We run robotics courses in schools and build the teaching kits ourselves. For next year I'd like a small six-legged walking robot that students can program and watch walk across a desk. We'd make about 30 a year in our own workshop. Bought parts and material should stay under about 120 euros a robot, because some will come back broken.

Trainers carry them in crates with compartments of 300 x 300 x 160 mm, and it has to go in without taking anything off. Keep it under 360 g without its supply. It should carry another 100 g, which is four AA cells or a sensor that a class wants to try. It walks on desks and lino, indoors, at 10 to 30 °C. I want it to cover a metre within a minute, turn on the spot, and lift its feet 15 mm so that it gets over pencils and charger cables.

Students already work with Arduino Uno boards, so it must take a standard one (68.58 x 53.34 mm, the usual four holes and socket rows). For motor power we have 5 V units that give 10 A, with two bare wires of up to 1.5 mm². Things will get broken, so a trainer must be able to change any part with hand tools, without glue or a soldering iron.

# The design

**What one foot has to carry**

At the brief's limits the robot weighs 460 g with its payload, or 4.5 N. It walks on three feet at a time. With the legs evenly spread each takes a third, but swung legs, an off-centre payload or a cable underfoot shift that. I size one leg for half: 2.3 N.

The price points to 9 g hobby servos with plastic gears: 0.18 N m at stall, and I allow a third of that, 0.06 N m, for steady work. That small figure shapes the legs.

**Twelve servos or eighteen**

Three servos a leg would let each foot follow a straight line. Eighteen servos at 0.7 A stalled draw 12.6 A, more than the 10 A supply gives, and need more channels than a 16-channel driver has. Two a leg, a hip that swings and a lift that raises, draw 8.4 A at worst and cost a third less. The price is that the feet scrub, since each swings on an arc.

**Keeping the shin upright without a knee motor**

The simplest leg fixes the shin to the lifting link. The foot then stands 37.2 mm outside the lift axis, and 2.3 N asks 0.086 N m. Floor friction of 0.6, acting 51.5 mm below the axis, brings it to about 0.16 N m.

A four-bar linkage avoids that. The lower link is 27.5 mm long, the upper 29.5 mm, and the shin's pivots are 20.5 mm apart. The upper link's inner pivot sits 2 mm inboard, so with both links level the shin is plumb and the foot starts straight up. Side friction then puts nothing on the lift servo, and the torque is 2.3 N x 27.5 mm = 0.063 N m. That is just over the allowance, so I budget 320 g rather than 360: 0.42 kg x 9.81 / 2 = 2.06 N, and 0.057 N m.

Raising the link from level to 50 degrees lifts the foot 20.7 mm. The lift servo's own case serves as the lower link, with a cup at one end and a fork at the other, which saves a piece and its mass.

**Six legs round a small body**

Two rows of three would need about 73 mm between hips: a lift bracket is 39 mm wide, and two legs swinging 24 degrees toward each other use 17 mm each. That makes 146 mm from front hip to rear. Legs at 60-degree steps fan apart, and opposite hips are only 67 mm apart. At a hip radius of 33.5 mm neighbouring servo ears still clear each other by 2.2 mm.

Neighbouring legs touch when their swings toward each other add up to 45 degrees. The controller limits the sum to 36, which leaves each hip 4.5 degrees for trim and backlash. In walking, a middle leg swings 24 degrees each way and the corner legs 12, so their turning effects cancel. On the spot all swing 18.

**What the hips must push**

The foot is 41.5 + 27.5 + 9.7 = 78.7 mm from the hip axis. A third of the weight, 1.37 N, at a friction of 0.6 asks 0.065 N m; at 1.0 it asks 0.108. Both exceed the steady allowance, but a swing lasts 0.30 s of a 0.66 s step. The speed needed is 48 degrees in 0.30 s, or 160 deg/s. A servo that does 500 unloaded should still do about 200 at 0.108 N m. With half the weight on one foot and a friction of 1.0 the hip needs 0.16 N m, close to stall, and does about 50 deg/s, so there the swing must be slower. Smooth feet therefore suit this robot, and rubber ones don't.

**Taking bending off the servo outputs**

A foot load of 2.06 N at 78.7 mm tips the hip with 162 N mm. Carried by the output alone, that bends a plain plastic bush. Each bracket therefore reaches round its servo to a stub axle on the far side. The two supports are 36 mm apart and see 4.5 N each. The leg's load along the hip axis stays on the output.

The horn's hub sits in a 7.23 mm reamed hole, and a screw 7.5 mm out makes a couple with it: 24 N at stall.

**Pivots that don't depend on a printed slot**

A screw that squeezes a printed fork grips the lug or leaves it loose, depending on that day's print. Here every pivot turns on a bought nylon sleeve, 4.76 mm across, in a 5 mm reamed bore. At the linkage pivots the sleeve is clamped against one cheek only and stands 0.35 mm proud of the other, so tightening the screw bends nothing.

**Forty-five prints a robot**

Thirty robots need 1,350 printed pieces a year in nine shapes. Nine moulds would never pay back. Laser-cut plates would be quick, but the bosses and board posts would become extra parts. All nine shapes are filament prints in PLA, which is stiff and cheap and suits a classroom at 30 °C. Printing asks for a flat face on each piece and modest overhangs. Holes that set a joint are drilled or reamed in a jig afterwards.

The plates are 3 mm thick, held 19 mm apart by 20.6 mm nylon standoffs sunk 0.8 mm into each. That clears the hip horns and leaves a way out for the leads.

**Boards, power and leads**

A bought 16-channel servo shield plugs onto the Uno and takes the supply on a 10 A terminal. Its headers and terminal come loose and are soldered on in the workshop. The logic has its own supply, from USB or from 7 to 12 V on the Uno's jack, so a second cable trails behind the robot. The shield has no fuse or switch, so the workshop fits a 5 A blade fuse and a 10 A switch in each supply unit's lead.

The servos keep their stock 250 mm leads. They run inward between the hips, up through a 20 mm hole, out between the plates and over to the shield. Each lift lead bends round a 5 mm saddle and is tied down there, so it doesn't flex at the servo's outlet. I estimate that a lift lead uses 244 mm at the ends of its travel, which is tight; if it pulls, the lift servos need longer leads.

**A tray for the payload**

Cells laid straight on the shield would touch its live header pins. A 2 mm printed tray therefore stands over it on four nylon posts, 31.75 mm long, screwed to the upper plate just outside the boards. Its underside clears the pins by 5.4 mm, and a rim 6 mm high keeps the load from sliding toward the servo plugs. A window lets a screwdriver reach the supply terminal.

Four AA cells lie two on two, under a 12 mm hook-and-loop strap that comes with the robot. The leads arch up beside the tray, so the load sits 13 mm off the middle. That moves the centre of mass by 13 x 100 / 420 = 3 mm and raises one foot's share from 33% to 35% with the legs radial. At the ends of the walking swing it reaches about 42%, still inside the half that I allow.

**Building and mending it**

Spacers, hip servos and their cups go on the lower plate first. Each leg is built on the bench, slid sideways over its hip servo, dropped onto the spline and given its stub axle. A 2 mm pin holds the hip at zero while the horn goes on. Then come leads, upper plate with the tray's posts, boards, tray and plugs. Each servo is trimmed with the feet in the air.

Shins, forks and upper links come off with the body closed. Servos and brackets need the tray, boards and upper plate off first.

**Check against the brief**

- Crate, 300 x 300 x 160 mm: met. It is 257 mm across the knees at its widest, and about 125 mm high at rest or 141 mm standing. Four cells on the tray reach about 128 mm at rest.
- Mass under 360 g: to be tested. With every print solid it comes to about 373 g without the strap, of which the tray with its posts and screws is 13 g, so both the limit and the 320 g budget depend on light infill, which must save 13 g and 53 g, plus the strap's mass. If the slicer shows less, plates and brackets must get thinner; weigh the first one with its tray.
- Payload 100 g: to be tested. The lifts need 0.057 N m against 0.06, which is thin and holds only up to about 345 g, and the hips work hard on a grippy floor. A place to put it is met: the tray has 32 mm between its strap slots, and two cells side by side take 29 mm.
- A metre in a minute: to be tested on desk and lino. I estimate 30 to 55 mm per 1.32 s cycle, or 1.4 to 2.5 m a minute.
- Turning on the spot: to be tested.
- Feet lifted 15 mm: met, 20.7 mm.
- Uno board: met, by posts at three of its standard holes and a shield for its socket rows.
- 5 V, 10 A supply: met for the motors, 8.4 A with every servo stalled, with the fuse and switch in the lead (the fuse blows if that lasts); the terminal takes 1.5 mm² wire.
- 10 to 30 °C: met for the room, as PLA softens near 60 °C. How warm the servos make their cups must be measured. PLA softens in a hot parked car, so crates shouldn't stay there.
- Hand tools only: missed for the servo shield, whose headers are soldered. The workshop therefore solders a spare for each crate, and the trainer changes the shield whole. The buyer must still say whether that will do. Met for the rest, though a hip servo is a long job and a lift servo needs a new cable tie.
- 30 a year: not shown. 1,350 prints are 26 a week, whose hours must be set against the workshop's printers.
- 120 euros: not costed. Twelve plastic-gear servos, stock boards and prints serve it. Price the parts list before release.

I accept these trade-offs: the feet scrub; the robot sinks when power goes, since nothing brakes the joints; and slot play lets the feet wobble sideways. The limit between neighbouring legs exists only in software, which students will change, so it stays open: it must sit in a library that all their programs use.

design.py (build123d, millimetres) builds the pieces and their assembly, and ends with product, the parts list, where each made piece names the folder of its shop programs. Its other words: bodies: what moves as one, the first standing still; joins: how the copies of a body hold; joints: a tree, each at 0 in the pose drawn; loops: pins that close a linkage; cables: drawn only; order: each copy with the way it comes from, and how far; show: about six seconds of the product at work; in_place: wound, tied or threaded where it sits; yearly: how many are made in a year; spec: the ratings, loads, sizes and flows of such a product; drives: what moves each axis; tools: tool points with their payload; balances: it walks, flies, swims or balances. Part 1 of 2:

FILE: design.py
"""A six-legged walker with a hip servo and a lift servo in each leg."""
import math

from build123d import *


# Skeleton
LEGS = 6
HIP_R = 33.5  # body centre to hip axis
COXA = 41.5  # hip axis to lift axis
LOWER_LINK = 27.5
UPPER_LINK = 29.5
PIVOT_RISE = 20.5  # upper pivots above the lower ones
PIVOT_BACK = 2  # upper inner pivot inboard of the lift axis
HIP_POSE = (8, -7, 0, 3, 3, 6)  # from radial, legs 1 to 6
LIFT_POSE = 35  # lower link above level
HIP_SWING = 33  # each side of radial
PAIR_TOUCH = 45  # two neighbours meet when their swings toward each other add up to this
HIP_MARGIN = 4.5  # a trimmed hip strays 3 at most: 1.5 by its trim, 1.5 by the servo's backlash and dead band
PAIR_SWING = PAIR_TOUCH - 2 * HIP_MARGIN  # the controller's limit on that sum
LIFT_DOWN, LIFT_UP = -35, 50  # from level

# Servo: ears' underside at z = 0, output along +z, lead at +x (SG90 sizes)
CASE_L, CASE_W = 22.8, 12.2
CASE_END = 6.1  # output axis to the near end
CASE_UP, CASE_DOWN = 6.8, 15.9
CASE_MID = CASE_END - CASE_L / 2
CASE_FAR = CASE_END - CASE_L
EAR_L, EAR_T, EAR_PITCH, EAR_HOLE = 32.3, 2.5, 27.8, 2.3
EAR_NEAR, EAR_FAR = CASE_MID + EAR_PITCH / 2, CASE_MID - EAR_PITCH / 2
COLLAR_D, COLLAR_TOP = 11.6, 10.8
SPLINE_D, SPLINE_ROOT, SPLINE_TEETH, SPLINE_FOOT, SPLINE_TOP = 4.8, 4.3, 21, 7.3, 13.8
LEAD_Z, OUTLET_DEPTH = -11.9, 1.5
HORN_HUB, HORN_FOOT, HORN_SEAT, HORN_T, HORN_REACH = 7.2, 11.1, 14, 1.5, 17.3
HORN_TOP = HORN_SEAT + HORN_T
HORN_WELL = 0.9  # recess for the centre screw
HORN_SCREW_AT = 7.5  # far enough out for its boss to clear the gear cover
CASE_SCREWS, WELL_D, WELL_DEPTH = (CASE_L - 3.6, CASE_W - 3.6), 2.4, 0.6  # pitches and wells of the four screws in the bottom cover
STICKER = (6.4, 8, 0.15)

# Fasteners
SCREW_D, SCREW_PITCH, SCREW_HOLE = 2.84, 0.635, 3.2  # nylon, No. 4-40 UNC
NUT_AF, NUT_T = 6.35, 2.4
BODY_HOLE = 3.4  # left as printed
FITTED_HOLE = 2.9  # drilled; places the screw of a pivot
# Every pivot turns on a plain nylon sleeve that its screw and nut clamp fast: No. 4 spacers, 3/16 inch across within 0.1
SLEEVE_D, SLEEVE_BORE = 4.76, 2.9
SLEEVE_SEAT = 5  # reamed: 0.24 of play, and 0.07 on the largest sleeve swollen by 1.5 % in damp air
SLEEVE_PASS = 4.9  # drilled in the cheek through which a sleeve is pushed; it doesn't turn there
PIVOT_SLEEVE_L, AXLE_SLEEVE_L = 6.35, 4.76  # 1/4 and 3/16 inch
TAP_D, TAP_PILOT, TAP_CLEAR, TAP_DEPTH = 2.2, 1.8, 2.6, 8  # tapping screws of the ears and the controller
ARM_SCREW_D, ARM_PILOT = 1.7, 1.35
LEAD_IN, EDGE_BREAK = 0.5, 0.3
SEAT_PLAY = 0.3  # each side of a servo case, where two screws place it
PUSH_FIT = 0.1  # each side, where a print is placed by what it is pushed over

# Yokes, in the servo's frame
ARM_W, ARM_T, AXLE_ARM_T, WEB_T = 11, 2.5, 3, 3
HUB_R, HUB_HOLE = 7, HORN_HUB + 0.03  # reamed: the horn's hub and the arm screw carry the torque as a couple, without play
RIB_W, RIB_H = 4.5, 2.2  # under the horn arm; takes the whole arm screw
SPLINE_WAY_W, SPLINE_WAY_H = 5.4, 1.3  # groove in the horn arm through which the spline slides in
HORN_ARM_IN = HORN_SEAT - ARM_T
AXLE_ARM_IN = -21.7
AXLE_ARM_OUT = AXLE_ARM_IN - AXLE_ARM_T
CORNER, GUSSET, ARM_BLEND = 3.5, 2, 4
HIP_REACH = 21  # hip axis to the face where the yokes meet
LIFT_REACH = COXA - HIP_REACH
BOLT_PITCH = 8
HOUSING_H = 1  # the hip yoke's web lies so deep in the lift yoke's back, which keeps their axes square
SERVO_SIDE = 5  # lift servo's ears right of the leg's middle
SERVO_ABOVE = 1.5  # hip servo's ears above the lift axis
TOWER_FOOT, TOWER_TOP, TOWER_H = 13, 3, 14  # half widths and height
RELIEF_W, RELIEF_FRONT, RELIEF_BACK = 6.2, 2, 0.5  # notch in the lift yoke's web for the lead when the leg is down: width, and roof above the lift axis
ZERO_AT, ZERO_HOLE, ZERO_DEPTH = 8.5, 2.05, 2.5  # a 2 mm pin slips through the hip yoke into the pivot piece when the leg is radial

# Links and shin. The hips have the same pivot pieces and stub axles as the lifts
LUG_T, LUG_R, EYE_R = 2.9, 4, 3.7
# A slot goes over its bare lug. The sleeve then passes through the left cheek and the lug, and is clamped to the right cheek alone.
# It stands 0.35 proud under the screw's head, so no cheek is bent and the lug stays free
SLOT_W, CHEEK_T = LUG_T + 0.4, 2.7
CUP_HALF = 8.2  # half height of what holds a servo
CUP_SEAT = CASE_W / 2 + PUSH_FIT
CUP_FLOOR, CUP_T, CUP_LIP, CUP_BACK, LIP_R = -CASE_DOWN - PUSH_FIT, 4.2, -12, -6, 3.5
CUP_BOTTOM, CUP_END = CUP_FLOOR - CUP_T, CASE_MID + EAR_L / 2
NUT_FLOOR, NUT_PLAY = 1, 0.15  # pocket of the stub axle's nut, which the servo's case shuts
LEAD_WINDOW_W, LEAD_HEADROOM = 4.8, 1  # the window is open to one side, where the servo's lead slips in
SADDLE_R, SADDLE_SIDE, SADDLE_TURN = 5, 7.6, 70  # turns a lift servo's lead away from the yoke's web
FIN_L, FIN_T = 4.4, 2.5  # the fin runs on from the saddle, and the lead is tied to it
TIE_W, TIE_T, TIE_HEAD, TIE_PLAY = 2.5, 1, (4.5, 3.5, 4.3), 0.4
TIE_AT = (TIE_W + TIE_PLAY) / 2
FORK_TIP, FORK_SHOULDER, FORK_NECK, FORK_SLOT, FORK_EYE_R = 9, 21, 24.5, 23, 4
LINK_HALF, LINK_SLOT = SLOT_W / 2 + CHEEK_T, 7
SHIN_TOP, SHIN_KNEE, SHIN_FOOT = (9.5, 21.5), (26, 1), (9.7, -49.5)  # from the lower pivot; the foot's centre
FOOT_R, FLANGE_T, FLANGE_W, FLANGE_CORNER, SHIN_BACK, WEB_BLEND = 2, 2, 14.6, 1.5, 6.8, 2.5

# Body
PLATE_T = 3
LOWER_TIP, LOWER_TIP_HALF, LOWER_SHOULDER, LOWER_WAIST = 12.5, 7, 8.5, 37.5
UPPER_TIP, UPPER_WAIST, LOBE_HALF = 11, 36, 11.5
LEAD_HOLE = 20
SPACER_R, SPACER_D, SPACER_L = 25, 6.35, 20.6  # nylon standoffs, 1/4 by 13/16 inch
SPACER_SEAT, SPACER_THREAD = 0.8, 9.5  # recess in each plate, and thread in each end
PLATE_GAP = SPACER_L - 2 * SPACER_SEAT
BOSS_H, BOSS_D = 4.5, 5  # take the hip servos' inner ear screws
POST_H, POST_D, REST_D = 3.6, 5, 4.2
RESTS = [(42, 46.8), (42, 6.5)]  # under the controller, just inside its sockets and clear of their solder joints
GUIDE_D, GUIDE_PLAY = 3, 0.2  # three pins at the controller's two far edges place it for its screws
GUIDE_OUT = GUIDE_D / 2 + GUIDE_PLAY
GUIDES = [(20, -GUIDE_OUT), (54, -GUIDE_OUT), (-GUIDE_OUT, 22)]

# Payload tray, in the boards' frame
TRAY_T, TRAY_POST_L = 2, 31.75  # on nylon standoffs, 1/4 by 1 1/4 inch
TRAY_POSTS = [(-5.9, 18.5), (74.5, 18.5), (12.3, 59.7), (56.3, 59.7)]  # on the upper base, just outside the boards
TRAY_MID, TRAY_EDGE = 34.3, 18  # the edge stays clear of the servo plugs
TRAY_OUTLINE = [(-10, 14.5), (-1, 14.5), (3, TRAY_EDGE), (65.6, TRAY_EDGE), (69.6, 14.5), (78.6, 14.5), (78.6, 24), (60.5, 58), (60.5, 63.8), (8.1, 63.8), (8.1, 58), (-10, 24)]
TRAY_RIM = (52, 2, 6)  # between the payload and the plugs, below the lead flags
STRAP_SLOT, STRAP_SLOTS = (14, 3), [(TRAY_MID, 22), (TRAY_MID, 57)]  # for a 12 mm hook-and-loop strap, bought with each robot but not drawn or listed below
TERMINAL_WINDOW = (4, 7.5)  # for a screwdriver
PAYLOAD_AT = (TRAY_MID, 39.5)  # midway between the strap's slots

# Boards: outline, holes and headers of the Arduino Uno form factor
PITCH, PIN, PIN_HOLE, BAR_T, PIN_OUT, PIN_TAIL = 2.54, 0.64, 1, 2.5, 6, 3
PIN_GRIP = 0.6  # the square hole that grips a pin
BOARD_L, BOARD_W, BOARD_T, BOARD_CORNER, BOARD_TURN = 68.58, 53.34, 1.6, 1, 240
BOARD_OUTLINE = [(0, 0), (66.04, 0), (66.04, 2.54), (BOARD_L, 5.08), (BOARD_L, 37.97), (66.04, 40.51), (66.04, 51.82), (64.52, BOARD_W), (0, BOARD_W)]
BOARD_HOLE, BOARD_HOLES = 3.2, [(13.97, 2.54), (15.24, 50.8), (66.04, 35.56), (66.04, 7.62)]
SCREWED_HOLES, SHIELD_HOLES = BOARD_HOLES[:3], BOARD_HOLES[2:]  # three screws, round the sockets from which the shield is pulled
STRIPS = [(45.72, 2.54, 8, 6), (63.5, 2.54, 6, 6), (41.66, 50.8, 10, 8), (63.5, 50.8, 8, 8)]  # last pin's x and y, pins, ways of its socket
SOCKET_H = 8.5
ICSP_AT = (64.9, 27.94)
BLOCKS = [(15.4 + 13.5 * k, 10.16) for k in range(4)]  # centres of the 3 x 4 servo headers
FIELD_AT, FIELD_SIZE = (36.83, 39.37), (20, 6)
CAP_HOLES = [(17.5, 27.5), (22.5, 27.5)]  # an empty capacitor site
DRIVER_AT, MOSFET_AT, RESET_AT, JUMPERS_AT = (35, 24), (12, 26), (3.9, 13.5), (48, 29.5)
CHIP_PARTS = [(53, 25), (42.5, 25.5), (27.5, 26)]  # pull-ups and the rail's lamp
PAD_D, PAD_T, SOLDER_H = 1.7, 0.05, 0.8
TERMINAL_AT, TERMINAL_PITCH, TERMINAL_HOLE, TERMINAL_SIZE = (3.8, 24.5), 3.5, 1.2, (6.8, 7.4, 8.5)
TERMINAL_PIN, TERMINAL_SCREW_Z = 0.9, 7
PLUG_SIZE = (2.5, 7.8, 15)
WIRE_D = 1.2
LEAD_W = 3 * WIRE_D
FLAG_W, FLAG_L = 7, 9

# The linkage as it stands
LOWER_PIVOT = Vector(LOWER_LINK, 0, 0).rotate(Axis.Y, -LIFT_POSE)
INNER_PIVOT = Vector(-PIVOT_BACK, 0, PIVOT_RISE)
DIAGONAL = INNER_PIVOT - LOWER_PIVOT
SHIN_LEAN = math.degrees(math.atan2(DIAGONAL.X, DIAGONAL.Z) + math.acos((DIAGONAL.length**2 + PIVOT_RISE**2 - UPPER_LINK**2) / (2 * DIAGONAL.length * PIVOT_RISE)))
OUTER_PIVOT = LOWER_PIVOT + Vector(0, 0, PIVOT_RISE).rotate(Axis.Y, SHIN_LEAN)
UPPER_POSE = math.degrees(math.asin((OUTER_PIVOT - INNER_PIVOT).Z / UPPER_LINK))
FLANGE_SLOPE = math.degrees(math.atan2(SHIN_TOP[1] - SHIN_KNEE[1], SHIN_KNEE[0] - SHIN_TOP[0]))
SHIN_LYING = Rot(0, 180 - FLANGE_SLOPE, 0)  # a shin is drawn as it is printed, the face of its upper flange down

# Heights above the floor
LIFT_Z = FOOT_R - LOWER_PIVOT.Z - Vector(SHIN_FOOT[0], 0, SHIN_FOOT[1]).rotate(Axis.Y, SHIN_LEAN).Z
EAR_Z = LIFT_Z + SERVO_ABOVE
LOWER_Z = EAR_Z + EAR_T
UPPER_Z = LOWER_Z + PLATE_T + PLATE_GAP
CONTROLLER_Z = UPPER_Z + PLATE_T + POST_H
SHIELD_Z = CONTROLLER_Z + BOARD_T + SOCKET_H + BAR_T
PLUG_Z = SHIELD_Z + BOARD_T + BAR_T

ON_FLOOR = (Align.CENTER, Align.CENTER, Align.MIN)
HANGING = (Align.CENTER, Align.CENTER, Align.MAX)
FLIP, TO_LEFT, TO_RIGHT, OUTWARD, INWARD = Rot(180, 0, 0), Rot(-90, 0, 0), Rot(90, 0, 0), Rot(0, 90, 0), Rot(0, -90, 0)
BOARD_PLACE = Rot(0, 0, BOARD_TURN) * Pos(-BOARD_L / 2, -BOARD_W / 2)
LIFT_SERVO = Plane((0, -SERVO_SIDE, 0), x_dir=(-1, 0, 0), z_dir=(0, -1, 0)).location
SADDLE_AT = (CUP_END - SADDLE_R * math.sin(math.radians(SADDLE_TURN)), SADDLE_SIDE)
FIN = Pos(*SADDLE_AT, CUP_LIP - LEAD_W / 2) * Rot(0, 0, SADDLE_TURN) * Pos(0, -SADDLE_R)  # root of the fin's face in the servo's frame: x along the lead, y into the fin
BOLTS_Z = [SERVO_ABOVE + side * BOLT_PITCH / 2 for side in (1, -1)]


def mirrored(points):
    """A whole outline from its upper half."""
    return [*points, *[(x, -y) for x, y in reversed(points) if y]]


def strip_pins(x, y, count):
    return [(x - PITCH * k, y) for k in range(count)]


def grid(centre, columns, rows):
    return [(centre[0] + PITCH * (i - (columns - 1) / 2), centre[1] + PITCH * (j - (rows - 1) / 2)) for i in range(columns) for j in range(rows)]


def pair(centre, pitch):
    return [(centre[0], centre[1] + side * pitch / 2) for side in (-1, 1)]


# Printed pieces


def lobed_outline(lobe, waist):
    """Six lobes over the hips, joined by scallops that reach in to the waist radius."""
    step = 360 / LEGS
    corners = [Vector(HIP_R + x, y) for x, y in lobe]
    with BuildSketch() as outline:
        with BuildLine():
            for k in range(LEGS):
                Polyline(*[c.rotate(Axis.Z, k * step) for c in corners])
                ThreePointArc(corners[-1].rotate(Axis.Z, k * step), Vector(waist, 0).rotate(Axis.Z, (k + 0.5) * step), corners[0].rotate(Axis.Z, (k + 1) * step))
        make_face()
    return outline.sketch


def spacer_seats():
    """Six recesses that place the spacers, from a plate's face at z = 0 downward, with their screw holes."""
    with BuildPart() as seats:
        with PolarLocations(SPACER_R, LEGS, 180 / LEGS):
            Cylinder(SPACER_D / 2 + PUSH_FIT, SPACER_SEAT, align=HANGING)
            Cone(SPACER_D / 2 + PUSH_FIT, SPACER_D / 2 + PUSH_FIT + EDGE_BREAK, EDGE_BREAK, align=HANGING)
            Cylinder(BODY_HOLE / 2, PLATE_T, align=HANGING)
    return seats.part


def make_lower_base():
    lobe = mirrored([(LOWER_SHOULDER, -LOBE_HALF), (LOWER_TIP, -LOWER_TIP_HALF)])
    with BuildPart() as base:
        extrude(lobed_outline(lobe, LOWER_WAIST), amount=PLATE_T, dir=(0, 0, 1))
        fillet(base.edges().filter_by(Axis.Z), 3)
        with Locations((0, 0, PLATE_T)):
            with PolarLocations(HIP_R + EAR_FAR, LEGS):
                Cylinder(BOSS_D / 2, BOSS_H, align=ON_FLOOR)
        with BuildSketch():
            Circle(LEAD_HOLE / 2)
            with PolarLocations(HIP_R + CASE_MID, LEGS):
                Rectangle(CASE_L + 2 * SEAT_PLAY, CASE_W + 2 * SEAT_PLAY)
        extrude(amount=PLATE_T + BOSS_H, mode=Mode.SUBTRACT)
        chamfer([e for w in base.faces().sort_by(Axis.Z)[0].inner_wires() for e in w.edges()], 0.3)
        with PolarLocations(HIP_R + EAR_NEAR, LEGS):
            Hole(TAP_CLEAR / 2)
        with PolarLocations(HIP_R + EAR_FAR, LEGS):
            Hole(TAP_PILOT / 2)
        with Locations((0, 0, PLATE_T)):
            add(spacer_seats(), mode=Mode.SUBTRACT)
    return base.part


def make_upper_base():
    with BuildPart() as base:
        extrude(lobed_outline(mirrored([(UPPER_TIP, -LOBE_HALF)]), UPPER_WAIST), amount=PLATE_T, dir=(0, 0, 1))
        fillet(base.edges().filter_by(Axis.Z), 0.5)
        posts = [BOARD_PLACE * Pos(x, y, PLATE_T) for x, y in SCREWED_HOLES]
        with Locations(*posts):  # take the controller's screws
            Cylinder(POST_D / 2, POST_H, align=ON_FLOOR)
        with Locations(*[BOARD_PLACE * Pos(x, y, PLATE_T) for x, y in RESTS]):
            Cylinder(REST_D / 2, POST_H, align=ON_FLOOR)
        with Locations(*[BOARD_PLACE * Pos(x, y, PLATE_T) for x, y in GUIDES]):
            Cylinder(GUIDE_D / 2, POST_H + BOARD_T, align=ON_FLOOR)
        chamfer(base.edges().group_by(Axis.Z)[-1], LEAD_IN)
        with Locations(*posts):
            Hole(TAP_PILOT / 2)
        add(spacer_seats(), rotation=(180, 0, 0), mode=Mode.SUBTRACT)
        with Locations(*[BOARD_PLACE * Pos(x, y, PLATE_T) for x, y in TRAY_POSTS]):
            Hole(BODY_HOLE / 2)
    return base.part


def make_tray():
    """Carries the payload above the shield's live pins. Drawn in the boards' frame, its underside at z = 0."""
    with BuildPart() as tray:
        with BuildSketch() as outline:
            Polygon(*TRAY_OUTLINE, align=None)
            fillet(outline.vertices(), 1.5)
            with Locations(*TRAY_POSTS):
                Circle(BODY_HOLE / 2, mode=Mode.SUBTRACT)
            with Locations(*STRAP_SLOTS):
                Rectangle(*STRAP_SLOT, mode=Mode.SUBTRACT)
            with Locations(TERMINAL_AT):
                Rectangle(*TERMINAL_WINDOW, mode=Mode.SUBTRACT)
        extrude(amount=TRAY_T)
        with Locations((TRAY_MID, TRAY_EDGE, TRAY_T)):
            Box(*TRAY_RIM, align=(Align.CENTER, Align.MIN, Align.MIN))
    return tray.part


def u_bracket(reach, extra=0):
    """What both yokes share, in the servo's frame: horn arm, web at +x (thicker outward by extra), and axle arm."""
    inner, back, corner = reach - WEB_T, reach + extra, CORNER + extra
    with BuildPart() as bracket:
        with BuildSketch(Plane.XZ):
            Polygon(
                (0, AXLE_ARM_OUT), (back - corner, AXLE_ARM_OUT), (back, AXLE_ARM_OUT + corner), (back, HORN_SEAT - corner), (back - corner, HORN_SEAT), (0, HORN_SEAT),
                (0, HORN_ARM_IN), (inner - GUSSET, HORN_ARM_IN), (inner, HORN_ARM_IN - GUSSET), (inner, AXLE_ARM_IN + GUSSET), (inner - GUSSET, AXLE_ARM_IN), (0, AXLE_ARM_IN),
                align=None,
            )
        extrude(amount=ARM_W / 2, both=True)
        with BuildSketch(Plane.XY.offset(HORN_ARM_IN)) as hub:
            Circle(HUB_R)
            Rectangle(inner - GUSSET, ARM_W, align=(Align.MIN, Align.CENTER))
            fillet(hub.vertices().filter_by_position(Axis.X, 1, HUB_R - 1), 6)
        extrude(amount=ARM_T)
        with Locations((0, 0, AXLE_ARM_OUT)):
            Cylinder(ARM_W / 2, AXLE_ARM_T, align=ON_FLOOR)
        with BuildSketch(Plane.XY.offset(HORN_ARM_IN)):
            Rectangle(inner, RIB_W, align=(Align.MIN, Align.CENTER))
            Circle(COLLAR_D / 2 + SEAT_PLAY, mode=Mode.SUBTRACT)
        extrude(amount=-RIB_H)
        with Locations((0, 0, HORN_ARM_IN)):
            Box(HUB_R, SPLINE_WAY_W, SPLINE_WAY_H, align=(Align.MAX, Align.CENTER, Align.MIN), mode=Mode.SUBTRACT)
        with Locations((0, 0, HORN_SEAT)):
            CounterSinkHole(HUB_HOLE / 2, HUB_HOLE / 2 + EDGE_BREAK, ARM_T, 90)
        with Locations((HORN_SCREW_AT, 0, HORN_SEAT)):
            Hole(ARM_PILOT / 2, ARM_T + RIB_H)
        with Locations(Pos(0, 0, AXLE_ARM_OUT) * FLIP):
            CounterSinkHole(SLEEVE_SEAT / 2, SLEEVE_SEAT / 2 + EDGE_BREAK, AXLE_ARM_T, 90)
    return bracket.part


def make_hip_yoke():
    with BuildPart() as yoke:
        add(u_bracket(HIP_REACH))
        with BuildSketch(Plane.YZ.offset(HIP_REACH)):
            with GridLocations(0, BOLT_PITCH, 1, 2):
                Circle(SCREW_HOLE / 2)
        extrude(amount=-WEB_T, mode=Mode.SUBTRACT)
        with Locations(Pos(ZERO_AT, 0, AXLE_ARM_OUT) * FLIP):
            CounterSinkHole(ZERO_HOLE / 2, ZERO_HOLE / 2 + EDGE_BREAK, AXLE_ARM_T, 90)
    return yoke.part


def make_lift_yoke():
    """Origin on the lift axis, x outward, z up."""
    back, front = -LIFT_REACH, WEB_T - LIFT_REACH
    top, under = PIVOT_RISE + 0.8, PIVOT_RISE - 3.2
    housing, housing_top = ARM_W / 2 + PUSH_FIT, SERVO_ABOVE + HORN_SEAT - CORNER + PUSH_FIT
    with BuildPart() as yoke:
        with Locations(LIFT_SERVO):
            add(u_bracket(LIFT_REACH, HOUSING_H))
        with BuildSketch(Plane.YZ.offset(front)):  # tower
            Polygon((TOWER_FOOT, ARM_W / 2), (TOWER_TOP, TOWER_H), (-TOWER_TOP, TOWER_H), (-TOWER_FOOT, ARM_W / 2), align=None)
        extrude(amount=-WEB_T - HOUSING_H)
        with BuildSketch(Plane.XZ) as arm:  # carries the upper link
            Polygon((back, TOWER_H - 2.5), (front, TOWER_H - 2.5), (front + 6.5, under), (-PIVOT_BACK, under), (-PIVOT_BACK, top), (back + 8, top), (back, TOWER_H), align=None)
            fillet(arm.vertices().filter_by_position(Axis.X, front + 1, -PIVOT_BACK - 1), ARM_BLEND)
            Polygon((-PIVOT_BACK - 5.5, top), (-PIVOT_BACK, top), (-PIVOT_BACK - 2, PIVOT_RISE + 3), align=None)
            with Locations((-PIVOT_BACK, PIVOT_RISE)):
                Circle(LUG_R)
        extrude(amount=LUG_T / 2, both=True)
        with Locations(Pos(-PIVOT_BACK, LUG_T / 2, PIVOT_RISE) * TO_LEFT):
            CounterSinkHole(SLEEVE_SEAT / 2, SLEEVE_SEAT / 2 + EDGE_BREAK, LUG_T, 90)
        with BuildSketch(Plane.XZ):  # housing for the hip yoke's web and the slope above it
            Polygon((back, -ARM_W / 2), (back, housing_top), (back - HOUSING_H, housing_top + HOUSING_H), (back - HOUSING_H, -ARM_W / 2), align=None)
        extrude(amount=housing, both=True, mode=Mode.SUBTRACT)
        with BuildSketch(Plane.XY.offset(-ARM_W / 2)):  # its lead-in
            Polygon(*mirrored([(back - HOUSING_H, housing + EDGE_BREAK), (back - HOUSING_H + EDGE_BREAK, housing)]), align=None)
        extrude(amount=ARM_W / 2 + housing_top, mode=Mode.SUBTRACT)
        with BuildSketch(Plane.XZ.offset(-housing)):  # relief for the lead, beside the housing
            Polygon((front, RELIEF_FRONT), (back - HOUSING_H, RELIEF_BACK), (back - HOUSING_H, -ARM_W / 2), (front, -ARM_W / 2), align=None)
        extrude(amount=RELIEF_W, dir=(0, 1, 0), mode=Mode.SUBTRACT)
        with BuildSketch(Plane.YZ.offset(back)):
            with Locations(*[(0, z) for z in BOLTS_Z]):
                Circle(SCREW_HOLE / 2)
        extrude(amount=WEB_T, mode=Mode.SUBTRACT)
    return yoke.part


def make_pivot_piece():
    """Cups a servo's bottom, in the servo's frame, and carries a stub axle in line with its output. A saddle turns the lead onto a fin."""
    post, half = CASE_END + SEAT_PLAY, LEAD_WINDOW_W / 2
    eaves = LEAD_Z + LEAD_HEADROOM
    with BuildPart() as cup:
        with BuildSketch(Plane.YZ.offset(CUP_BACK)) as channel:
            with Locations((0, CUP_BOTTOM)):
                Rectangle(2 * CUP_HALF, CUP_LIP - CUP_BOTTOM, align=(Align.CENTER, Align.MIN))
            chamfer(channel.vertices().group_by(Axis.Y)[0], 2)
            with Locations((0, CUP_FLOOR)):
                Rectangle(2 * CUP_SEAT, CASE_DOWN, align=(Align.CENTER, Align.MIN), mode=Mode.SUBTRACT)
        extrude(amount=CUP_END - CUP_BACK)
        fillet(cup.edges().filter_by(Axis.Y).group_by(Axis.Z)[-1].group_by(Axis.X)[0], LIP_R)
        with BuildSketch(Plane.XY.offset(CUP_FLOOR)):  # lead-in of the lips
            Polygon(*mirrored([(CUP_BACK, CUP_SEAT + LEAD_IN), (CUP_BACK + 2 * LEAD_IN, CUP_SEAT)]), align=None)
        extrude(amount=CUP_LIP - CUP_FLOOR, mode=Mode.SUBTRACT)
        with BuildSketch(Plane.YZ.offset(post)):  # post under the near ear; the window's roof rises at 45 degrees
            Polygon((CUP_HALF, CUP_FLOOR), (CUP_HALF, LEAD_Z + 3), (CASE_W / 2, 0), (-CASE_W / 2, 0), (-CUP_HALF, LEAD_Z + 3), (-CUP_HALF, CUP_FLOOR), align=None)
            Polygon((-half, CUP_FLOOR), (half, CUP_FLOOR), (half, CUP_LIP), (CUP_HALF, CUP_LIP), (CUP_HALF, eaves + half + CUP_HALF), (-half, eaves), align=None, mode=Mode.SUBTRACT)
        extrude(amount=CUP_END - post)
        with BuildSketch(Plane.XY.offset(CUP_FLOOR)):  # saddle
            with Locations(SADDLE_AT):
                Rectangle(SADDLE_R, SADDLE_SIDE, align=(Align.MIN, Align.MAX))
                Circle(SADDLE_R, mode=Mode.SUBTRACT)
        extrude(amount=CUP_LIP - CUP_FLOOR, mode=Mode.SUBTRACT)
        with BuildSketch(Plane(FIN).offset(LEAD_W / 2)) as fin:
            Rectangle(FIN_L, FIN_T, align=Align.MIN)
            fillet(fin.vertices().group_by(Axis.X)[-1], 1)
        extrude(amount=CUP_BOTTOM - CUP_LIP)
        with BuildSketch(Plane(FIN * Pos(TIE_AT, 0) * Plane.YZ.location)):  # the tie's way round the fin
            with Locations((FIN_T / 2, 0)):
                Rectangle(FIN_T + 2 * (TIE_T + TIE_PLAY), LEAD_W + 2 * (TIE_T + TIE_PLAY))
                Rectangle(FIN_T, LEAD_W, mode=Mode.SUBTRACT)
        extrude(amount=TIE_AT, both=True, mode=Mode.SUBTRACT)
        with Locations((EAR_NEAR, 0, 0)):
            Hole(TAP_PILOT / 2, -LEAD_Z)
        with BuildSketch(Plane.XY.offset(CUP_BOTTOM + NUT_FLOOR)):
            RegularPolygon(NUT_AF / 2 + NUT_PLAY, 6, major_radius=False)
        extrude(amount=CUP_T - NUT_FLOOR, mode=Mode.SUBTRACT)
        chamfer(cup.faces().filter_by(Plane.XY).filter_by_position(Axis.Z, CUP_FLOOR - 0.01, CUP_FLOOR + 0.01)[0].inner_wires().edges(), EDGE_BREAK)
        with Locations((0, 0, CUP_FLOOR)):
            Hole(FITTED_HOLE / 2, CUP_T)
        with Locations(Pos(ZERO_AT, 0, CUP_BOTTOM) * FLIP):
            CounterSinkHole(ZERO_HOLE / 2, ZERO_HOLE / 2 + EDGE_BREAK, ZERO_DEPTH, 90)
    return cup.part


def slot_mouths(part, floors):
    """The free edges of the faces between which a lug runs; the slots' floors lie at these x."""
    cheeks = part.faces().filter_by(Plane.XZ).filter_by(lambda face: abs(face.center().Y) < SLOT_W)
    return [edge for face in cheeks for edge in face.outer_wire().edges() if all(abs(edge.center().X - x) > 0.01 for x in floors)]


def make_servo_fork():
    """Holds the lift servo's outer end and carries the shin. Its arms lie on the case and take the shin's moment off the ear screw. Origin on the lift axis, x along the link."""
    with BuildPart() as fork:
        with BuildSketch(Plane.XZ.offset(SERVO_SIDE)):
            Polygon(*mirrored([(LOWER_LINK, FORK_EYE_R), (FORK_NECK, FORK_EYE_R), (FORK_SHOULDER, CUP_HALF), (FORK_TIP, CUP_HALF), (FORK_TIP, CUP_SEAT + EDGE_BREAK), (FORK_TIP + 2 * EDGE_BREAK, CUP_SEAT), (PUSH_FIT - CASE_FAR, CUP_SEAT)]), align=None)
            with Locations((LOWER_LINK, 0)):
                Circle(FORK_EYE_R)
                Circle(FITTED_HOLE / 2, mode=Mode.SUBTRACT)
        extrude(amount=-SERVO_SIDE - LINK_HALF)
        with Locations((FORK_SLOT, 0, 0)):
            Box(LOWER_LINK, SLOT_W, 2 * CUP_HALF, align=(Align.MIN, Align.CENTER, Align.CENTER), mode=Mode.SUBTRACT)
        chamfer(slot_mouths(fork.part, [FORK_SLOT]), LEAD_IN)
        with Locations(Pos(LOWER_LINK, LINK_HALF, 0) * TO_LEFT):
            CounterSinkHole(SLEEVE_PASS / 2, SLEEVE_PASS / 2 + EDGE_BREAK, CHEEK_T, 90)
        with Locations(LIFT_SERVO * Pos(EAR_FAR, 0, 0)):
            Hole(TAP_PILOT / 2, TAP_DEPTH)
    return fork.part


def make_upper_link():
    """Origin on the inner pivot, x along the link."""
    with BuildPart() as link:
        with BuildSketch(Plane.XZ):
            with Locations((UPPER_LINK / 2, 0)):
                SlotCenterToCenter(UPPER_LINK, 2 * EYE_R)
                with GridLocations(UPPER_LINK, 0, 2, 1):
                    Circle(FITTED_HOLE / 2, mode=Mode.SUBTRACT)
        extrude(amount=LINK_HALF, both=True)
        with Locations((0, 0, 0), (UPPER_LINK, 0, 0)):
            Box(2 * LINK_SLOT, SLOT_W, 2 * EYE_R, mode=Mode.SUBTRACT)
        chamfer(slot_mouths(link.part, [LINK_SLOT, UPPER_LINK - LINK_SLOT]), LEAD_IN)
        with Locations(*[Pos(x, LINK_HALF, 0) * TO_LEFT for x in (0, UPPER_LINK)]):
            CounterSinkHole(SLEEVE_PASS / 2, SLEEVE_PASS / 2 + EDGE_BREAK, CHEEK_T, 90)
    return link.part


def make_shin():
    """A T section: a web with two lugs behind a bent flange. Origin on the lower pivot."""
    side, front = Plane(SHIN_LYING * Plane.XZ.location), Plane(SHIN_LYING * Plane.YZ.location)
    (top_x, top_z), (knee_x, knee_z), (foot_x, foot_z) = SHIN_TOP, SHIN_KNEE, SHIN_FOOT
    toe = (foot_x + FOOT_R * 0.96, foot_z - FOOT_R * 0.28)
    back_top = (top_x - FLANGE_T / math.sin(math.radians(FLANGE_SLOPE)), top_z)
    with BuildPart() as shin:
        with BuildSketch(side):  # flange
            Polygon(toe, SHIN_KNEE, SHIN_TOP, back_top, (knee_x - FLANGE_T - 0.2, knee_z - 0.4), (toe[0] - FLANGE_T, toe[1]), align=None)
        extrude(amount=FLANGE_W / 2, both=True)
        with BuildSketch(front) as face:  # it tapers from the knee to the foot
            Polygon((LUG_T / 2, toe[1]), (FLANGE_W / 2, knee_z), (FLANGE_W / 2, top_z), (-FLANGE_W / 2, top_z), (-FLANGE_W / 2, knee_z), (-LUG_T / 2, toe[1]), align=None)
            fillet(face.vertices().group_by(Axis.Y)[-1], FLANGE_CORNER)
        extrude(amount=knee_x, mode=Mode.INTERSECT)
        with BuildSketch(side) as web:
            Polygon(
                toe, SHIN_KNEE, SHIN_TOP, back_top, (1, PIVOT_RISE + 3.5), (0, PIVOT_RISE - 3), (3, PIVOT_RISE - 3), (SHIN_BACK - 1.5, PIVOT_RISE - 5.5),
                (SHIN_BACK, 5.5), (3.5, 2.9), (0, 2.9), (0, -2.9), (3.5, -2.9), (SHIN_BACK, -5.5), (foot_x - FOOT_R, foot_z),
                align=None,
            )
            fillet(web.vertices().filter_by_position(Axis.X, LUG_R, SHIN_BACK), WEB_BLEND)
            with Locations(SHIN_FOOT):
                Circle(FOOT_R)
            with Locations((0, 0), (0, PIVOT_RISE)):
                Circle(LUG_R)
        extrude(amount=LUG_T / 2, both=True)
        with Locations(*[SHIN_LYING * Pos(0, LUG_T / 2, z) * TO_LEFT for z in (0, PIVOT_RISE)]):
            CounterSinkHole(SLEEVE_SEAT / 2, SLEEVE_SEAT / 2 + EDGE_BREAK, LUG_T, 90)
    return shin.part


# Bought units


def board_blank(holes):
    with BuildSketch() as blank:
        Polygon(*BOARD_OUTLINE, align=None)
        fillet(blank.vertices(), BOARD_CORNER)
        with Locations(*holes):
            Circle(BOARD_HOLE / 2, mode=Mode.SUBTRACT)
    return blank.sketch


STACK_PINS = [p for x, y, count, _ in STRIPS for p in strip_pins(x, y, count)]
HEADER_PINS = [p for block in BLOCKS for p in grid(block, 4, 3)]
SPARE_HOLES = [*grid(FIELD_AT, *FIELD_SIZE), *grid(ICSP_AT, 2, 3), *CAP_HOLES]


def make_servo_shield():
    with BuildPart() as shield:
        with BuildSketch():
            add(board_blank(SHIELD_HOLES))
            with Locations(*STACK_PINS, *SPARE_HOLES, *HEADER_PINS):
                Circle(PIN_HOLE / 2, mode=Mode.SUBTRACT)
            with Locations(*pair(TERMINAL_AT, TERMINAL_PITCH)):
                Circle(TERMINAL_HOLE / 2, mode=Mode.SUBTRACT)
        extrude(amount=BOARD_T)
    return shield.part


def make_shield_parts():
    """The shield's black parts, standing on z = 0."""
    with BuildPart() as parts:
        with Locations(DRIVER_AT):  # PCA9685, TSSOP-28
            Box(4.4, 9.7, 1.1, align=ON_FLOOR)
        with Locations(MOSFET_AT):  # blocks a reversed supply, TO-252
            Box(6.5, 6.1, 2.3, align=ON_FLOOR)
        with Locations(*[(x, y + 6.5) for x, y in BLOCKS]):  # 220 ohms in each signal line, in packs of four
            Box(3.2, 1.6, 0.6, align=ON_FLOOR)
        with Locations(*CHIP_PARTS):
            Box(1.2, 1.2, 0.6, align=ON_FLOOR)
    return parts.part


def make_shield_metal():
    """The shield's bright parts, standing on z = 0."""
    with BuildPart() as parts:
        with BuildSketch():  # pads
            with Locations(*STACK_PINS, *SPARE_HOLES):
                Circle(PAD_D / 2)
                Circle(PIN_HOLE / 2, mode=Mode.SUBTRACT)
            with Locations(JUMPERS_AT):  # six address jumpers, all open
                with GridLocations(2.8, 1, 6, 2):
                    Rectangle(1.6, 0.7)
        extrude(amount=PAD_T)
        with Locations(*[(x, y, PAD_T) for x, y in STACK_PINS]):  # solder round the stacking pins, drawn with the pads
            Cone(PAD_D / 2, PIN_HOLE / 2 + PAD_T, SOLDER_H, align=ON_FLOOR)
            Cylinder(PIN_HOLE / 2, SOLDER_H, align=ON_FLOOR, mode=Mode.SUBTRACT)
        with BuildSketch():  # legs and ends of the black parts
            with Locations(DRIVER_AT):
                with GridLocations(5.4, 0.65, 2, 14):
                    Rectangle(1, 0.3)
            with Locations(MOSFET_AT):
                with Locations((0, 3.65)):
                    Rectangle(5.3, 1.2)
                with Locations((-2.3, -4.3), (2.3, -4.3)):
                    Rectangle(0.8, 2.5)
            with Locations(*CHIP_PARTS):
                with GridLocations(1.6, 0, 2, 1):
                    Rectangle(0.4, 1.2)
        extrude(amount=0.5)
        with Locations(RESET_AT):
            Box(5.2, 5.2, 1, align=ON_FLOOR)
            Cylinder(1, 1.5, align=ON_FLOOR)
    return parts.part


def make_servo_case():
    with BuildPart() as case:
        with BuildSketch(Plane.XY.offset(-CASE_DOWN)):
            with Locations((CASE_MID, 0)):
                RectangleRounded(CASE_L, CASE_W, 0.6)
        extrude(amount=CASE_DOWN + CASE_UP)
        with BuildSketch(Plane.XY.offset(-0.8), Plane.XY.offset(LEAD_Z - 0.8)):  # seams of cap and bottom cover
            with Locations((CASE_MID, 0)):
                Rectangle(CASE_L + 1, CASE_W + 1)
                RectangleRounded(CASE_L - 0.5, CASE_W - 0.5, 0.4, mode=Mode.SUBTRACT)
        extrude(amount=0.25, mode=Mode.SUBTRACT)
        with BuildSketch():  # ears
            with Locations((CASE_MID, 0)):
                RectangleRounded(EAR_L, CASE_W, 1)
                with GridLocations(EAR_PITCH, 0, 2, 1):
                    Circle(EAR_HOLE / 2, mode=Mode.SUBTRACT)
                with GridLocations(EAR_L - 1, 0, 2, 1):
                    Rectangle(2, 1, mode=Mode.SUBTRACT)
        extrude(amount=EAR_T)
        with BuildSketch(Plane.XY.offset(CASE_UP)):  # covers of the output gear and the gear pin
            Circle(COLLAR_D / 2)
            with Locations((-6.2, 0)):
                Circle(2.8)
        extrude(amount=COLLAR_TOP - CASE_UP)
        with Locations((0, 0, COLLAR_TOP)):
            Hole(SPLINE_D / 2 + 0.05, COLLAR_TOP - SPLINE_FOOT)
        with Locations((CASE_END, 0, LEAD_Z)):  # the lead's outlet
            Box(2 * OUTLET_DEPTH, LEAD_W + 0.6, WIRE_D + 0.5, mode=Mode.SUBTRACT)
        with Locations((CASE_MID, 0, -CASE_DOWN)):
            with GridLocations(*CASE_SCREWS, 2, 2):
                Cylinder(WELL_D / 2, WELL_DEPTH, align=ON_FLOOR, mode=Mode.SUBTRACT)
    return case.part


def make_case_screws():
    """The heads of the four screws that close a servo."""
    with BuildPart() as heads:
        with Locations((CASE_MID, 0, WELL_DEPTH - CASE_DOWN)):
            with GridLocations(*CASE_SCREWS, 2, 2):
                Cylinder(1, 0.5, align=HANGING)
                with Locations((0, 0, -0.5)):
                    with PolarLocations(0, 2, angular_range=180):
                        Box(1.3, 0.3, 0.3, align=ON_FLOOR, mode=Mode.SUBTRACT)
    return heads.part


def spline_outline():
    """The 21-tooth micro servo spline."""
    with BuildSketch() as outline:
        Polygon(*[Vector((SPLINE_ROOT if k % 2 else SPLINE_D) / 2, 0).rotate(Axis.Z, k * 180 / SPLINE_TEETH) for k in range(2 * SPLINE_TEETH)], align=None)
    return outline.sketch


def make_servo_output():
    with BuildPart() as output:
        with Locations((0, 0, SPLINE_FOOT)):
            Cylinder(SPLINE_D / 2, COLLAR_TOP - SPLINE_FOOT, align=ON_FLOOR)
        extrude(Pos(0, 0, COLLAR_TOP) * spline_outline(), amount=SPLINE_TOP - COLLAR_TOP)
        with Locations((0, 0, SPLINE_TOP)):
            Hole(1, 5.5)
    return output.part


def make_servo_horn():
    tip_r = 2.1
    with BuildPart() as horn:
        with BuildSketch(Plane.XY.offset(HORN_SEAT)):
            Polygon(*mirrored([(HORN_REACH - tip_r, tip_r), (0, 3.2)]), align=None)
            with Locations((HORN_REACH - tip_r, 0)):
                Circle(tip_r)
            with Locations((HORN_SCREW_AT, 0)):  # drilled to the arm screw's own size
                Circle(ARM_SCREW_D / 2, mode=Mode.SUBTRACT)
            with Locations(*[(HORN_SCREW_AT + 2 * k, 0) for k in range(1, 5)]):
                Circle(0.5, mode=Mode.SUBTRACT)
        extrude(amount=HORN_T)
        with Locations((0, 0, HORN_FOOT)):
            Cylinder(HORN_HUB / 2, HORN_TOP - HORN_FOOT, align=ON_FLOOR)
        extrude(Pos(0, 0, HORN_FOOT) * spline_outline(), amount=SPLINE_TOP - HORN_FOOT, mode=Mode.SUBTRACT)
        with Locations((0, 0, HORN_TOP)):
            CounterBoreHole(1.15, 2.3, HORN_WELL)
    return horn.part


def make_servo_plug():
    """JR three-way plug for 0.64 square pins at 2.54 pitch."""
    thick, wide, tall = PLUG_SIZE
    with BuildPart() as plug:
        Box(thick, wide - 0.3, tall, align=ON_FLOOR)
        with Locations((0, 0, tall)):
            Box(thick, wide + 0.3, 4.5, align=HANGING)
        chamfer(plug.edges().filter_by(Axis.Z), 0.25)
        with Locations(*grid((0, 0), 1, 3)):
            Box(PIN_GRIP, PIN_GRIP, PIN_OUT + 0.5, align=ON_FLOOR, mode=Mode.SUBTRACT)
            with Locations((0, 0, tall)):
                Box(WIRE_D + 0.5, WIRE_D + 0.5, 2, align=HANGING, mode=Mode.SUBTRACT)
            with Locations((thick / 2, 0, 5)):  # windows of the contacts' latches
                Box(0.7, 1.4, 3, mode=Mode.SUBTRACT)
    return plug.part


def make_lead_flag():
    """A label folded round a lead that runs along x."""
    with BuildPart() as flag:
        with BuildSketch(Plane.YZ):
            SlotOverall(3 * WIRE_D + 0.9, WIRE_D + 0.7)
            Rectangle(FLAG_L + 2, 0.3, align=(Align.MIN, Align.CENTER))
            SlotOverall(3 * WIRE_D + 0.5, WIRE_D + 0.3, mode=Mode.SUBTRACT)
        extrude(amount=FLAG_W)
        fillet(flag.edges().filter_by(Axis.Z).group_by(Axis.Y)[-1], 1.2)
    return flag.part


def make_cable_tie():
    """Drawn tight round a pivot piece's fin and the lead on it, and cut off at the head. Origin on the fin's face, x along the lead."""
    with BuildPart() as tie:
        with BuildSketch(Plane.YZ):
            with Locations(((FIN_T - WIRE_D) / 2, 0)):
                RectangleRounded(FIN_T + WIRE_D + 2 * TIE_T, LEAD_W + 2 * TIE_T, TIE_T)
                Rectangle(FIN_T + WIRE_D, LEAD_W, mode=Mode.SUBTRACT)
        extrude(amount=TIE_W / 2, both=True)
        with Locations((0, FIN_T, LEAD_W / 2)):
            Box(*TIE_HEAD, align=(Align.CENTER, Align.MIN, Align.MIN))
    return tie.part


def make_servo_sticker():
    with BuildPart() as sticker:
        Box(*STICKER, align=ON_FLOOR)
    return sticker.part


def square_pins(places, low, high, size=PIN):
    with BuildPart() as pins:
        with Locations(*[(x, y, low) for x, y in places]):
            Box(size, size, high - low, align=ON_FLOOR)
    return pins.part


def make_servo_header_pin():
    return square_pins([(0, 0)], -PIN_TAIL, BAR_T + PIN_OUT)


def make_servo_header_bar():
    with BuildPart() as bar:
        Box(4 * PITCH, 3 * PITCH, BAR_T, align=ON_FLOOR)
        chamfer(bar.edges().filter_by(Axis.Z), 0.4)
        add(square_pins(grid((0, 0), 4, 3), 0, BAR_T, PIN_GRIP), mode=Mode.SUBTRACT)
    return bar.part


def make_stacking_pin():
    return square_pins([(0, 0)], -BAR_T - PIN_OUT, PIN_TAIL)


def make_stacking_bars():
    with BuildPart() as bars:
        with BuildSketch():
            with Locations(*STACK_PINS):
                Rectangle(PITCH, PITCH - 0.8)
                Rectangle(PITCH - 0.8, PITCH)
                Rectangle(PIN_GRIP, PIN_GRIP, mode=Mode.SUBTRACT)
        extrude(amount=-BAR_T)
    return bars.part


def make_terminal_body():
    """Wires enter from -x."""
    deep, wide, tall = TERMINAL_SIZE
    with BuildPart() as body:
        with BuildSketch(Plane.XZ):
            Polygon((-deep / 2, 0), (deep / 2, 0), (deep / 2, tall), (1.2 - deep / 2, tall), (-deep / 2, tall - 2.5), align=None)
        extrude(amount=wide / 2, both=True)
        with Locations((deep / 2 - 1.2, wide / 2, 0)):  # groove by which blocks link in a row
            Box(0.8, 0.8, 5, align=ON_FLOOR, mode=Mode.SUBTRACT)
        with Locations(*pair((0, 0), TERMINAL_PITCH)):
            with Locations((0, 0, tall)):
                CounterBoreHole(TERMINAL_PIN / 2 - 0.02, 1.4, tall - TERMINAL_SCREW_Z)
            with Locations((-deep / 2, 0, 3)):
                Box(deep, 2.4, 2.8, mode=Mode.SUBTRACT)
    return body.part


def make_terminal_contact():
    """One pole, from its solder tail to the head of its screw."""
    with BuildPart() as contact:
        with Locations((0, 0, -PIN_TAIL)):
            Cylinder(TERMINAL_PIN / 2, PIN_TAIL + TERMINAL_SCREW_Z, align=ON_FLOOR)
        with Locations((0, 0, TERMINAL_SCREW_Z)):
            Cylinder(1.3, 0.9, align=ON_FLOOR)
            with Locations((0, 0, 0.9)):
                Box(2.6, 0.5, 0.8, mode=Mode.SUBTRACT)
    return contact.part


SOCKET_PINS = [p for x, y, _, ways in STRIPS for p in strip_pins(x, y, ways)]
CHIP_AT = (46.4, 16.4)


def make_controller_board():
    with BuildPart() as board:
        extrude(board_blank(BOARD_HOLES), amount=BOARD_T)
    return board.part


def make_controller_sockets():
    """The controller's black parts, standing on z = 0."""
    with BuildPart() as parts:
        for x, y, _, ways in STRIPS:
            with Locations((x - PITCH * (ways - 1) / 2, y)):
                Box(PITCH * ways + 0.4, PITCH, SOCKET_H, align=ON_FLOOR)
        add(square_pins(SOCKET_PINS, 2, SOCKET_H, PIN_GRIP), mode=Mode.SUBTRACT)
        with Locations(CHIP_AT):  # ATmega328P in its socket
            Box(35.6, 10, 3.5, align=ON_FLOOR)
            Box(34.8, 6.6, 7.5, align=ON_FLOOR)
        with Locations(ICSP_AT):
            Box(2 * PITCH, 3 * PITCH, BAR_T, align=ON_FLOOR)
        with Locations((4.6, 7.7)):  # 5.5 x 2.1 power jack
            Box(12.8, 9, 6.3, align=ON_FLOOR)
            with Locations((0, 0, 6.3)):
                Cylinder(4.3, 12.8, rotation=(0, 90, 0))
                with Locations((-2, 0, 0)):
                    Cylinder(3.1, 9, rotation=(0, 90, 0), mode=Mode.SUBTRACT)
                Cylinder(1, 10, rotation=(0, 90, 0))
        with Locations((7.5, 17.5)):  # regulator
            Box(6.5, 6, 2.2, align=ON_FLOOR)
        with Locations((21, 37)):  # USB bridge
            Box(10, 5.3, 1.8, align=ON_FLOOR)
        with Locations((55.5, 28)):  # reset button
            Box(6, 6, 3.4, align=ON_FLOOR)
            Cylinder(1.7, 4.8, align=ON_FLOOR)
    return parts.part


def make_controller_metal():
    """The controller's bright parts; the board's top is z = 0."""
    with BuildPart() as parts:
        with Locations((1.8, 38.1)):  # USB type B socket
            Box(16.2, 12, 10.6, align=ON_FLOOR)
            with Locations((-4.1, 0, 5.5)):
                Box(8, 8.5, 7.8, mode=Mode.SUBTRACT)
                Box(8, 5.6, 3.2)
        with Locations((17.5, 11), (24.5, 11)):  # capacitors
            Cylinder(3.1, 5.5, align=ON_FLOOR)
        with Locations((57.5, 38.5)):  # power lamp
            Box(2, 1.3, 0.8, align=ON_FLOOR)
        with BuildSketch():  # crystal
            with Locations((28, 27)):
                SlotOverall(11, 4.5)
        extrude(amount=3.6)
        add(square_pins(grid(ICSP_AT, 2, 3), BAR_T, BAR_T + PIN_OUT))
        add(square_pins(SOCKET_PINS, -PIN_TAIL, -BOARD_T))
    return parts.part


# Screws and nuts: the head bears on z = 0, the shank points to -z


def nylon_screw(length):
    """Slotted binding head, No. 4-40."""
    with BuildPart() as screw:
        Cylinder(3, 1.8, align=ON_FLOOR)
        fillet(screw.edges().sort_by(Axis.Z)[-1], 1)
        Cylinder(SCREW_D / 2, length, align=HANGING)
        chamfer(screw.edges().sort_by(Axis.Z)[0], 0.3)
        with Locations((0, 0, 1.8)):
            Box(6, 0.8, 0.8, align=HANGING, mode=Mode.SUBTRACT)
    return screw.part


def cross_screw(d, length, head_d, head_h, point):
    with BuildPart() as screw:
        Cylinder(head_d / 2, head_h, align=ON_FLOOR)
        fillet(screw.edges().sort_by(Axis.Z)[-1], head_h / 2)
        Cylinder(d / 2, length - point, align=HANGING)
        with Locations((0, 0, point - length)):
            Cone(max(d / 2 - point, d / 10), d / 2, point, align=HANGING)
        with Locations((0, 0, head_h)):
            with PolarLocations(0, 2, angular_range=180):
                Box(head_d / 2, d / 4, head_h / 2, align=HANGING, mode=Mode.SUBTRACT)
    return screw.part


NYLON_SCREWS = {"Axle screw": 7.9, "Yoke screw": 9.5, "Pivot screw": 12.7, "Body screw": 9.5}  # 5/16, 3/8 and 1/2 inch
TAPPING_SCREWS = {"Arm screw": (ARM_SCREW_D, 6), "Long ear screw": (TAP_D, 13), "Board screw": (TAP_D, 6.5)}
EAR_SCREW_L, EAR_SCREW_PITCH, EAR_HEAD, EAR_WASHER = 9.5, 0.8, (3.4, 1.8), (4.5, 0.5)  # a pan head on a fixed washer


def make_axle_screw():
    return nylon_screw(NYLON_SCREWS["Axle screw"])


def make_yoke_screw():
    return nylon_screw(NYLON_SCREWS["Yoke screw"])


def make_pivot_screw():
    return nylon_screw(NYLON_SCREWS["Pivot screw"])


def make_body_screw():
    return nylon_screw(NYLON_SCREWS["Body screw"])


def tapping_screw(d, length):
    return cross_screw(d, length, 1.9 * d, 0.83 * d, 0.8 * d)

def make_arm_screw():
    return tapping_screw(*TAPPING_SCREWS["Arm screw"])


def make_ear_screw():
    with BuildPart() as screw:
        Cylinder(EAR_WASHER[0] / 2, EAR_WASHER[1], align=ON_FLOOR)
        add(cross_screw(TAP_D, EAR_SCREW_L, *EAR_HEAD, 0.8 * TAP_D))
    return screw.part


def make_long_ear_screw():
    return tapping_screw(*TAPPING_SCREWS["Long ear screw"])


def make_board_screw():
    return tapping_screw(*TAPPING_SCREWS["Board screw"])


def make_horn_screw():
    return cross_screw(2, 5, 4, 1.6, 0.25)


def make_nut():
    with BuildPart() as nut:
        with BuildSketch():
            RegularPolygon(NUT_AF / 2, 6, major_radius=False)
            Circle(SCREW_D / 2, mode=Mode.SUBTRACT)
        extrude(amount=NUT_T)
    return nut.part


def nylon_standoff(length):
    """Threaded No. 4-40 at both ends."""
    with BuildPart() as standoff:
        Cylinder(SPACER_D / 2, length, align=ON_FLOOR)
        Hole(SCREW_D / 2)
        chamfer(standoff.edges().filter_by(GeomType.CIRCLE), EDGE_BREAK)
    return standoff.part


def make_spacer():
    """Screwed at both ends, so that it stands fast on the lower base before the leads are laid."""
    return nylon_standoff(SPACER_L)


def make_tray_post():
    return nylon_standoff(TRAY_POST_L)


def nylon_sleeve(length):
    with BuildPart() as sleeve:
        Cylinder(SLEEVE_D / 2, length, align=ON_FLOOR)
        Hole(SLEEVE_BORE / 2)
    return sleeve.part


def make_pivot_sleeve():
    return nylon_sleeve(PIVOT_SLEEVE_L)


def make_axle_sleeve():
    return nylon_sleeve(AXLE_SLEEVE_L)


# Where everything stands

SEATS = [Rot(0, 0, k * 360 / LEGS) * Pos(HIP_R, 0, EAR_Z) for k in range(LEGS)]
HIPS = [seat * Rot(0, 0, angle) for seat, angle in zip(SEATS, HIP_POSE)]
COXAE = [hip * Pos(COXA, 0, -SERVO_ABOVE) for hip in HIPS]
LOWER_LINKS = [coxa * Rot(0, -LIFT_POSE, 0) for coxa in COXAE]
UPPER_LINKS = [coxa * Pos(INNER_PIVOT) * Rot(0, -UPPER_POSE, 0) for coxa in COXAE]
SHINS = [coxa * Pos(LOWER_PIVOT) * Rot(0, SHIN_LEAN, 0) for coxa in COXAE]
CASES = SEATS + [link * LIFT_SERVO for link in LOWER_LINKS]  # six hip servos, then six lift servos
OUTPUTS = HIPS + [coxa * LIFT_SERVO for coxa in COXAE]
COLUMNS = [Rot(0, 0, (k + 0.5) * 360 / LEGS) * Pos(SPACER_R, 0, LOWER_Z) for k in range(LEGS)]
BOLTS = [coxa * Pos(-LIFT_REACH, 0, z) for coxa in COXAE for z in BOLTS_Z]
KNEES = [link * Pos(LOWER_LINK, 0, 0) for link in LOWER_LINKS]
UPPER_PIVOTS = [link * Pos(x, 0, 0) for link in UPPER_LINKS for x in (0, UPPER_LINK)]
CONTROLLER = Pos(0, 0, CONTROLLER_Z) * BOARD_PLACE
SHIELD = Pos(0, 0, SHIELD_Z) * BOARD_PLACE
TRAY_FEET = [Pos(0, 0, UPPER_Z) * BOARD_PLACE * Pos(x, y) for x, y in TRAY_POSTS]  # on the upper base's underside
TRAY = Pos(0, 0, UPPER_Z + PLATE_T + TRAY_POST_L) * BOARD_PLACE
PLUGS = [Pos(0, 0, PLUG_Z) * BOARD_PLACE * Pos(x, y) for block in BLOCKS[:3] for x, y in grid(block, 4, 1)]

# Leads. They run inward between the hip servos, up through the lower base, out between the plates on both sides of a spacer,
# and over to the shield. A station is a point, a heading and the way across the three wires.
STACK_R, STACK_Z, STACK_STEP = 21, 20, 2.5  # up to three leads above one another between two servos
RISER_R, RISER_STEP = 4, 1.7  # and behind one another in the lower base's hole
HIP_LANE, LIFT_LANE = (9.8, 41), (5.6, 36.5)  # beside the spacer, and how far back the leads leave the upper base
LANE_Z, LANE_STEP = UPPER_Z - 2.5, 1.7  # three leads above one another in each lane
OUTLET = ((CASE_END - OUTLET_DEPTH, 0, LEAD_Z), (1, 0, -0.1), (0, 1, 0))
# A hip lead turns to one side inside the yoke's sweep; drawn for the left, in the servo's frame
HIP_LOOP = [((12.1, 1.8, -12.6), (1, 0.7, -0.5), (-0.6, 0, -1)), ((11, 12.3, -18), (-1, 0.95, -0.45), (0, 0, -1)), ((4, 16, -21), (-1, 0.1, -0.4), (0, -1, -2))]
# A lift lead makes a quarter twist over the saddle and is tied to the fin, so nothing flexes or pulls at the servo's outlet; in the fin's frame
TIED_RUN = [((x, -WIRE_D / 2, 0), (1, 0, 0), (0, 0, 1)) for x in (TIE_AT - TIE_W / 2, TIE_AT + TIE_W / 2)] + [((5.4, -1.35, 0), (1, -0.6, 0), (0, 0, 1))]
# Beyond the tie the lift bends it over its flat side. It hangs in one loop beside the hip yoke, the slack for both joints; in the coxa's frame
LIFT_LOOP = ((-32, 9.5, -24), (-1, 0.05, -0.15), (0, -1, 0))
BEND_R = 9
# For each channel: straight rise from the plug, lean after the bend, run to the flag, the flag's side, crown over the flag, bulge behind the centre.
# The lift leads, which have further to go, take the inner lanes and the inner arches, without a crown.
ARCHES = [
    (4, 25, 0, 1, 4, 54), (1, 55, 0, 1, None, 41), (0, 65, 12, -1, 0, 57), (0, 80, 3, -1, None, 44),
    (1, 60, 11, -1, 0, 60), (0, 80, 4, -1, None, 46), (0, 68, 12, -1, 0, 62), (0, 65, 3, -1, None, 46),
    (6, 8, 1, 1, 6, 58), (1, 55, 2, 1, None, 44), (1, 55, 6, 1, 0, 54), (0, 85, 4, -1, None, 44),
]


def point(place, *at):
    return (place * Pos(*at)).position


def way(place, *along):
    return (point(place, *along) - place.position).normalized()


def bend_end(channel):
    """Where a lead runs straight again above its plug: x along it, y across its three wires."""
    rise, lean = ARCHES[channel][:2]
    return PLUGS[channel] * Pos(0, -BEND_R, PLUG_SIZE[2] + rise) * Rot(lean, 0, 0) * Pos(0, BEND_R, 0) * INWARD


def flag_place(channel):
    run, side = ARCHES[channel][2:4]
    return bend_end(channel) * Pos(run, 0, 0) * Rot(90 - 90 * side, 0, 0)
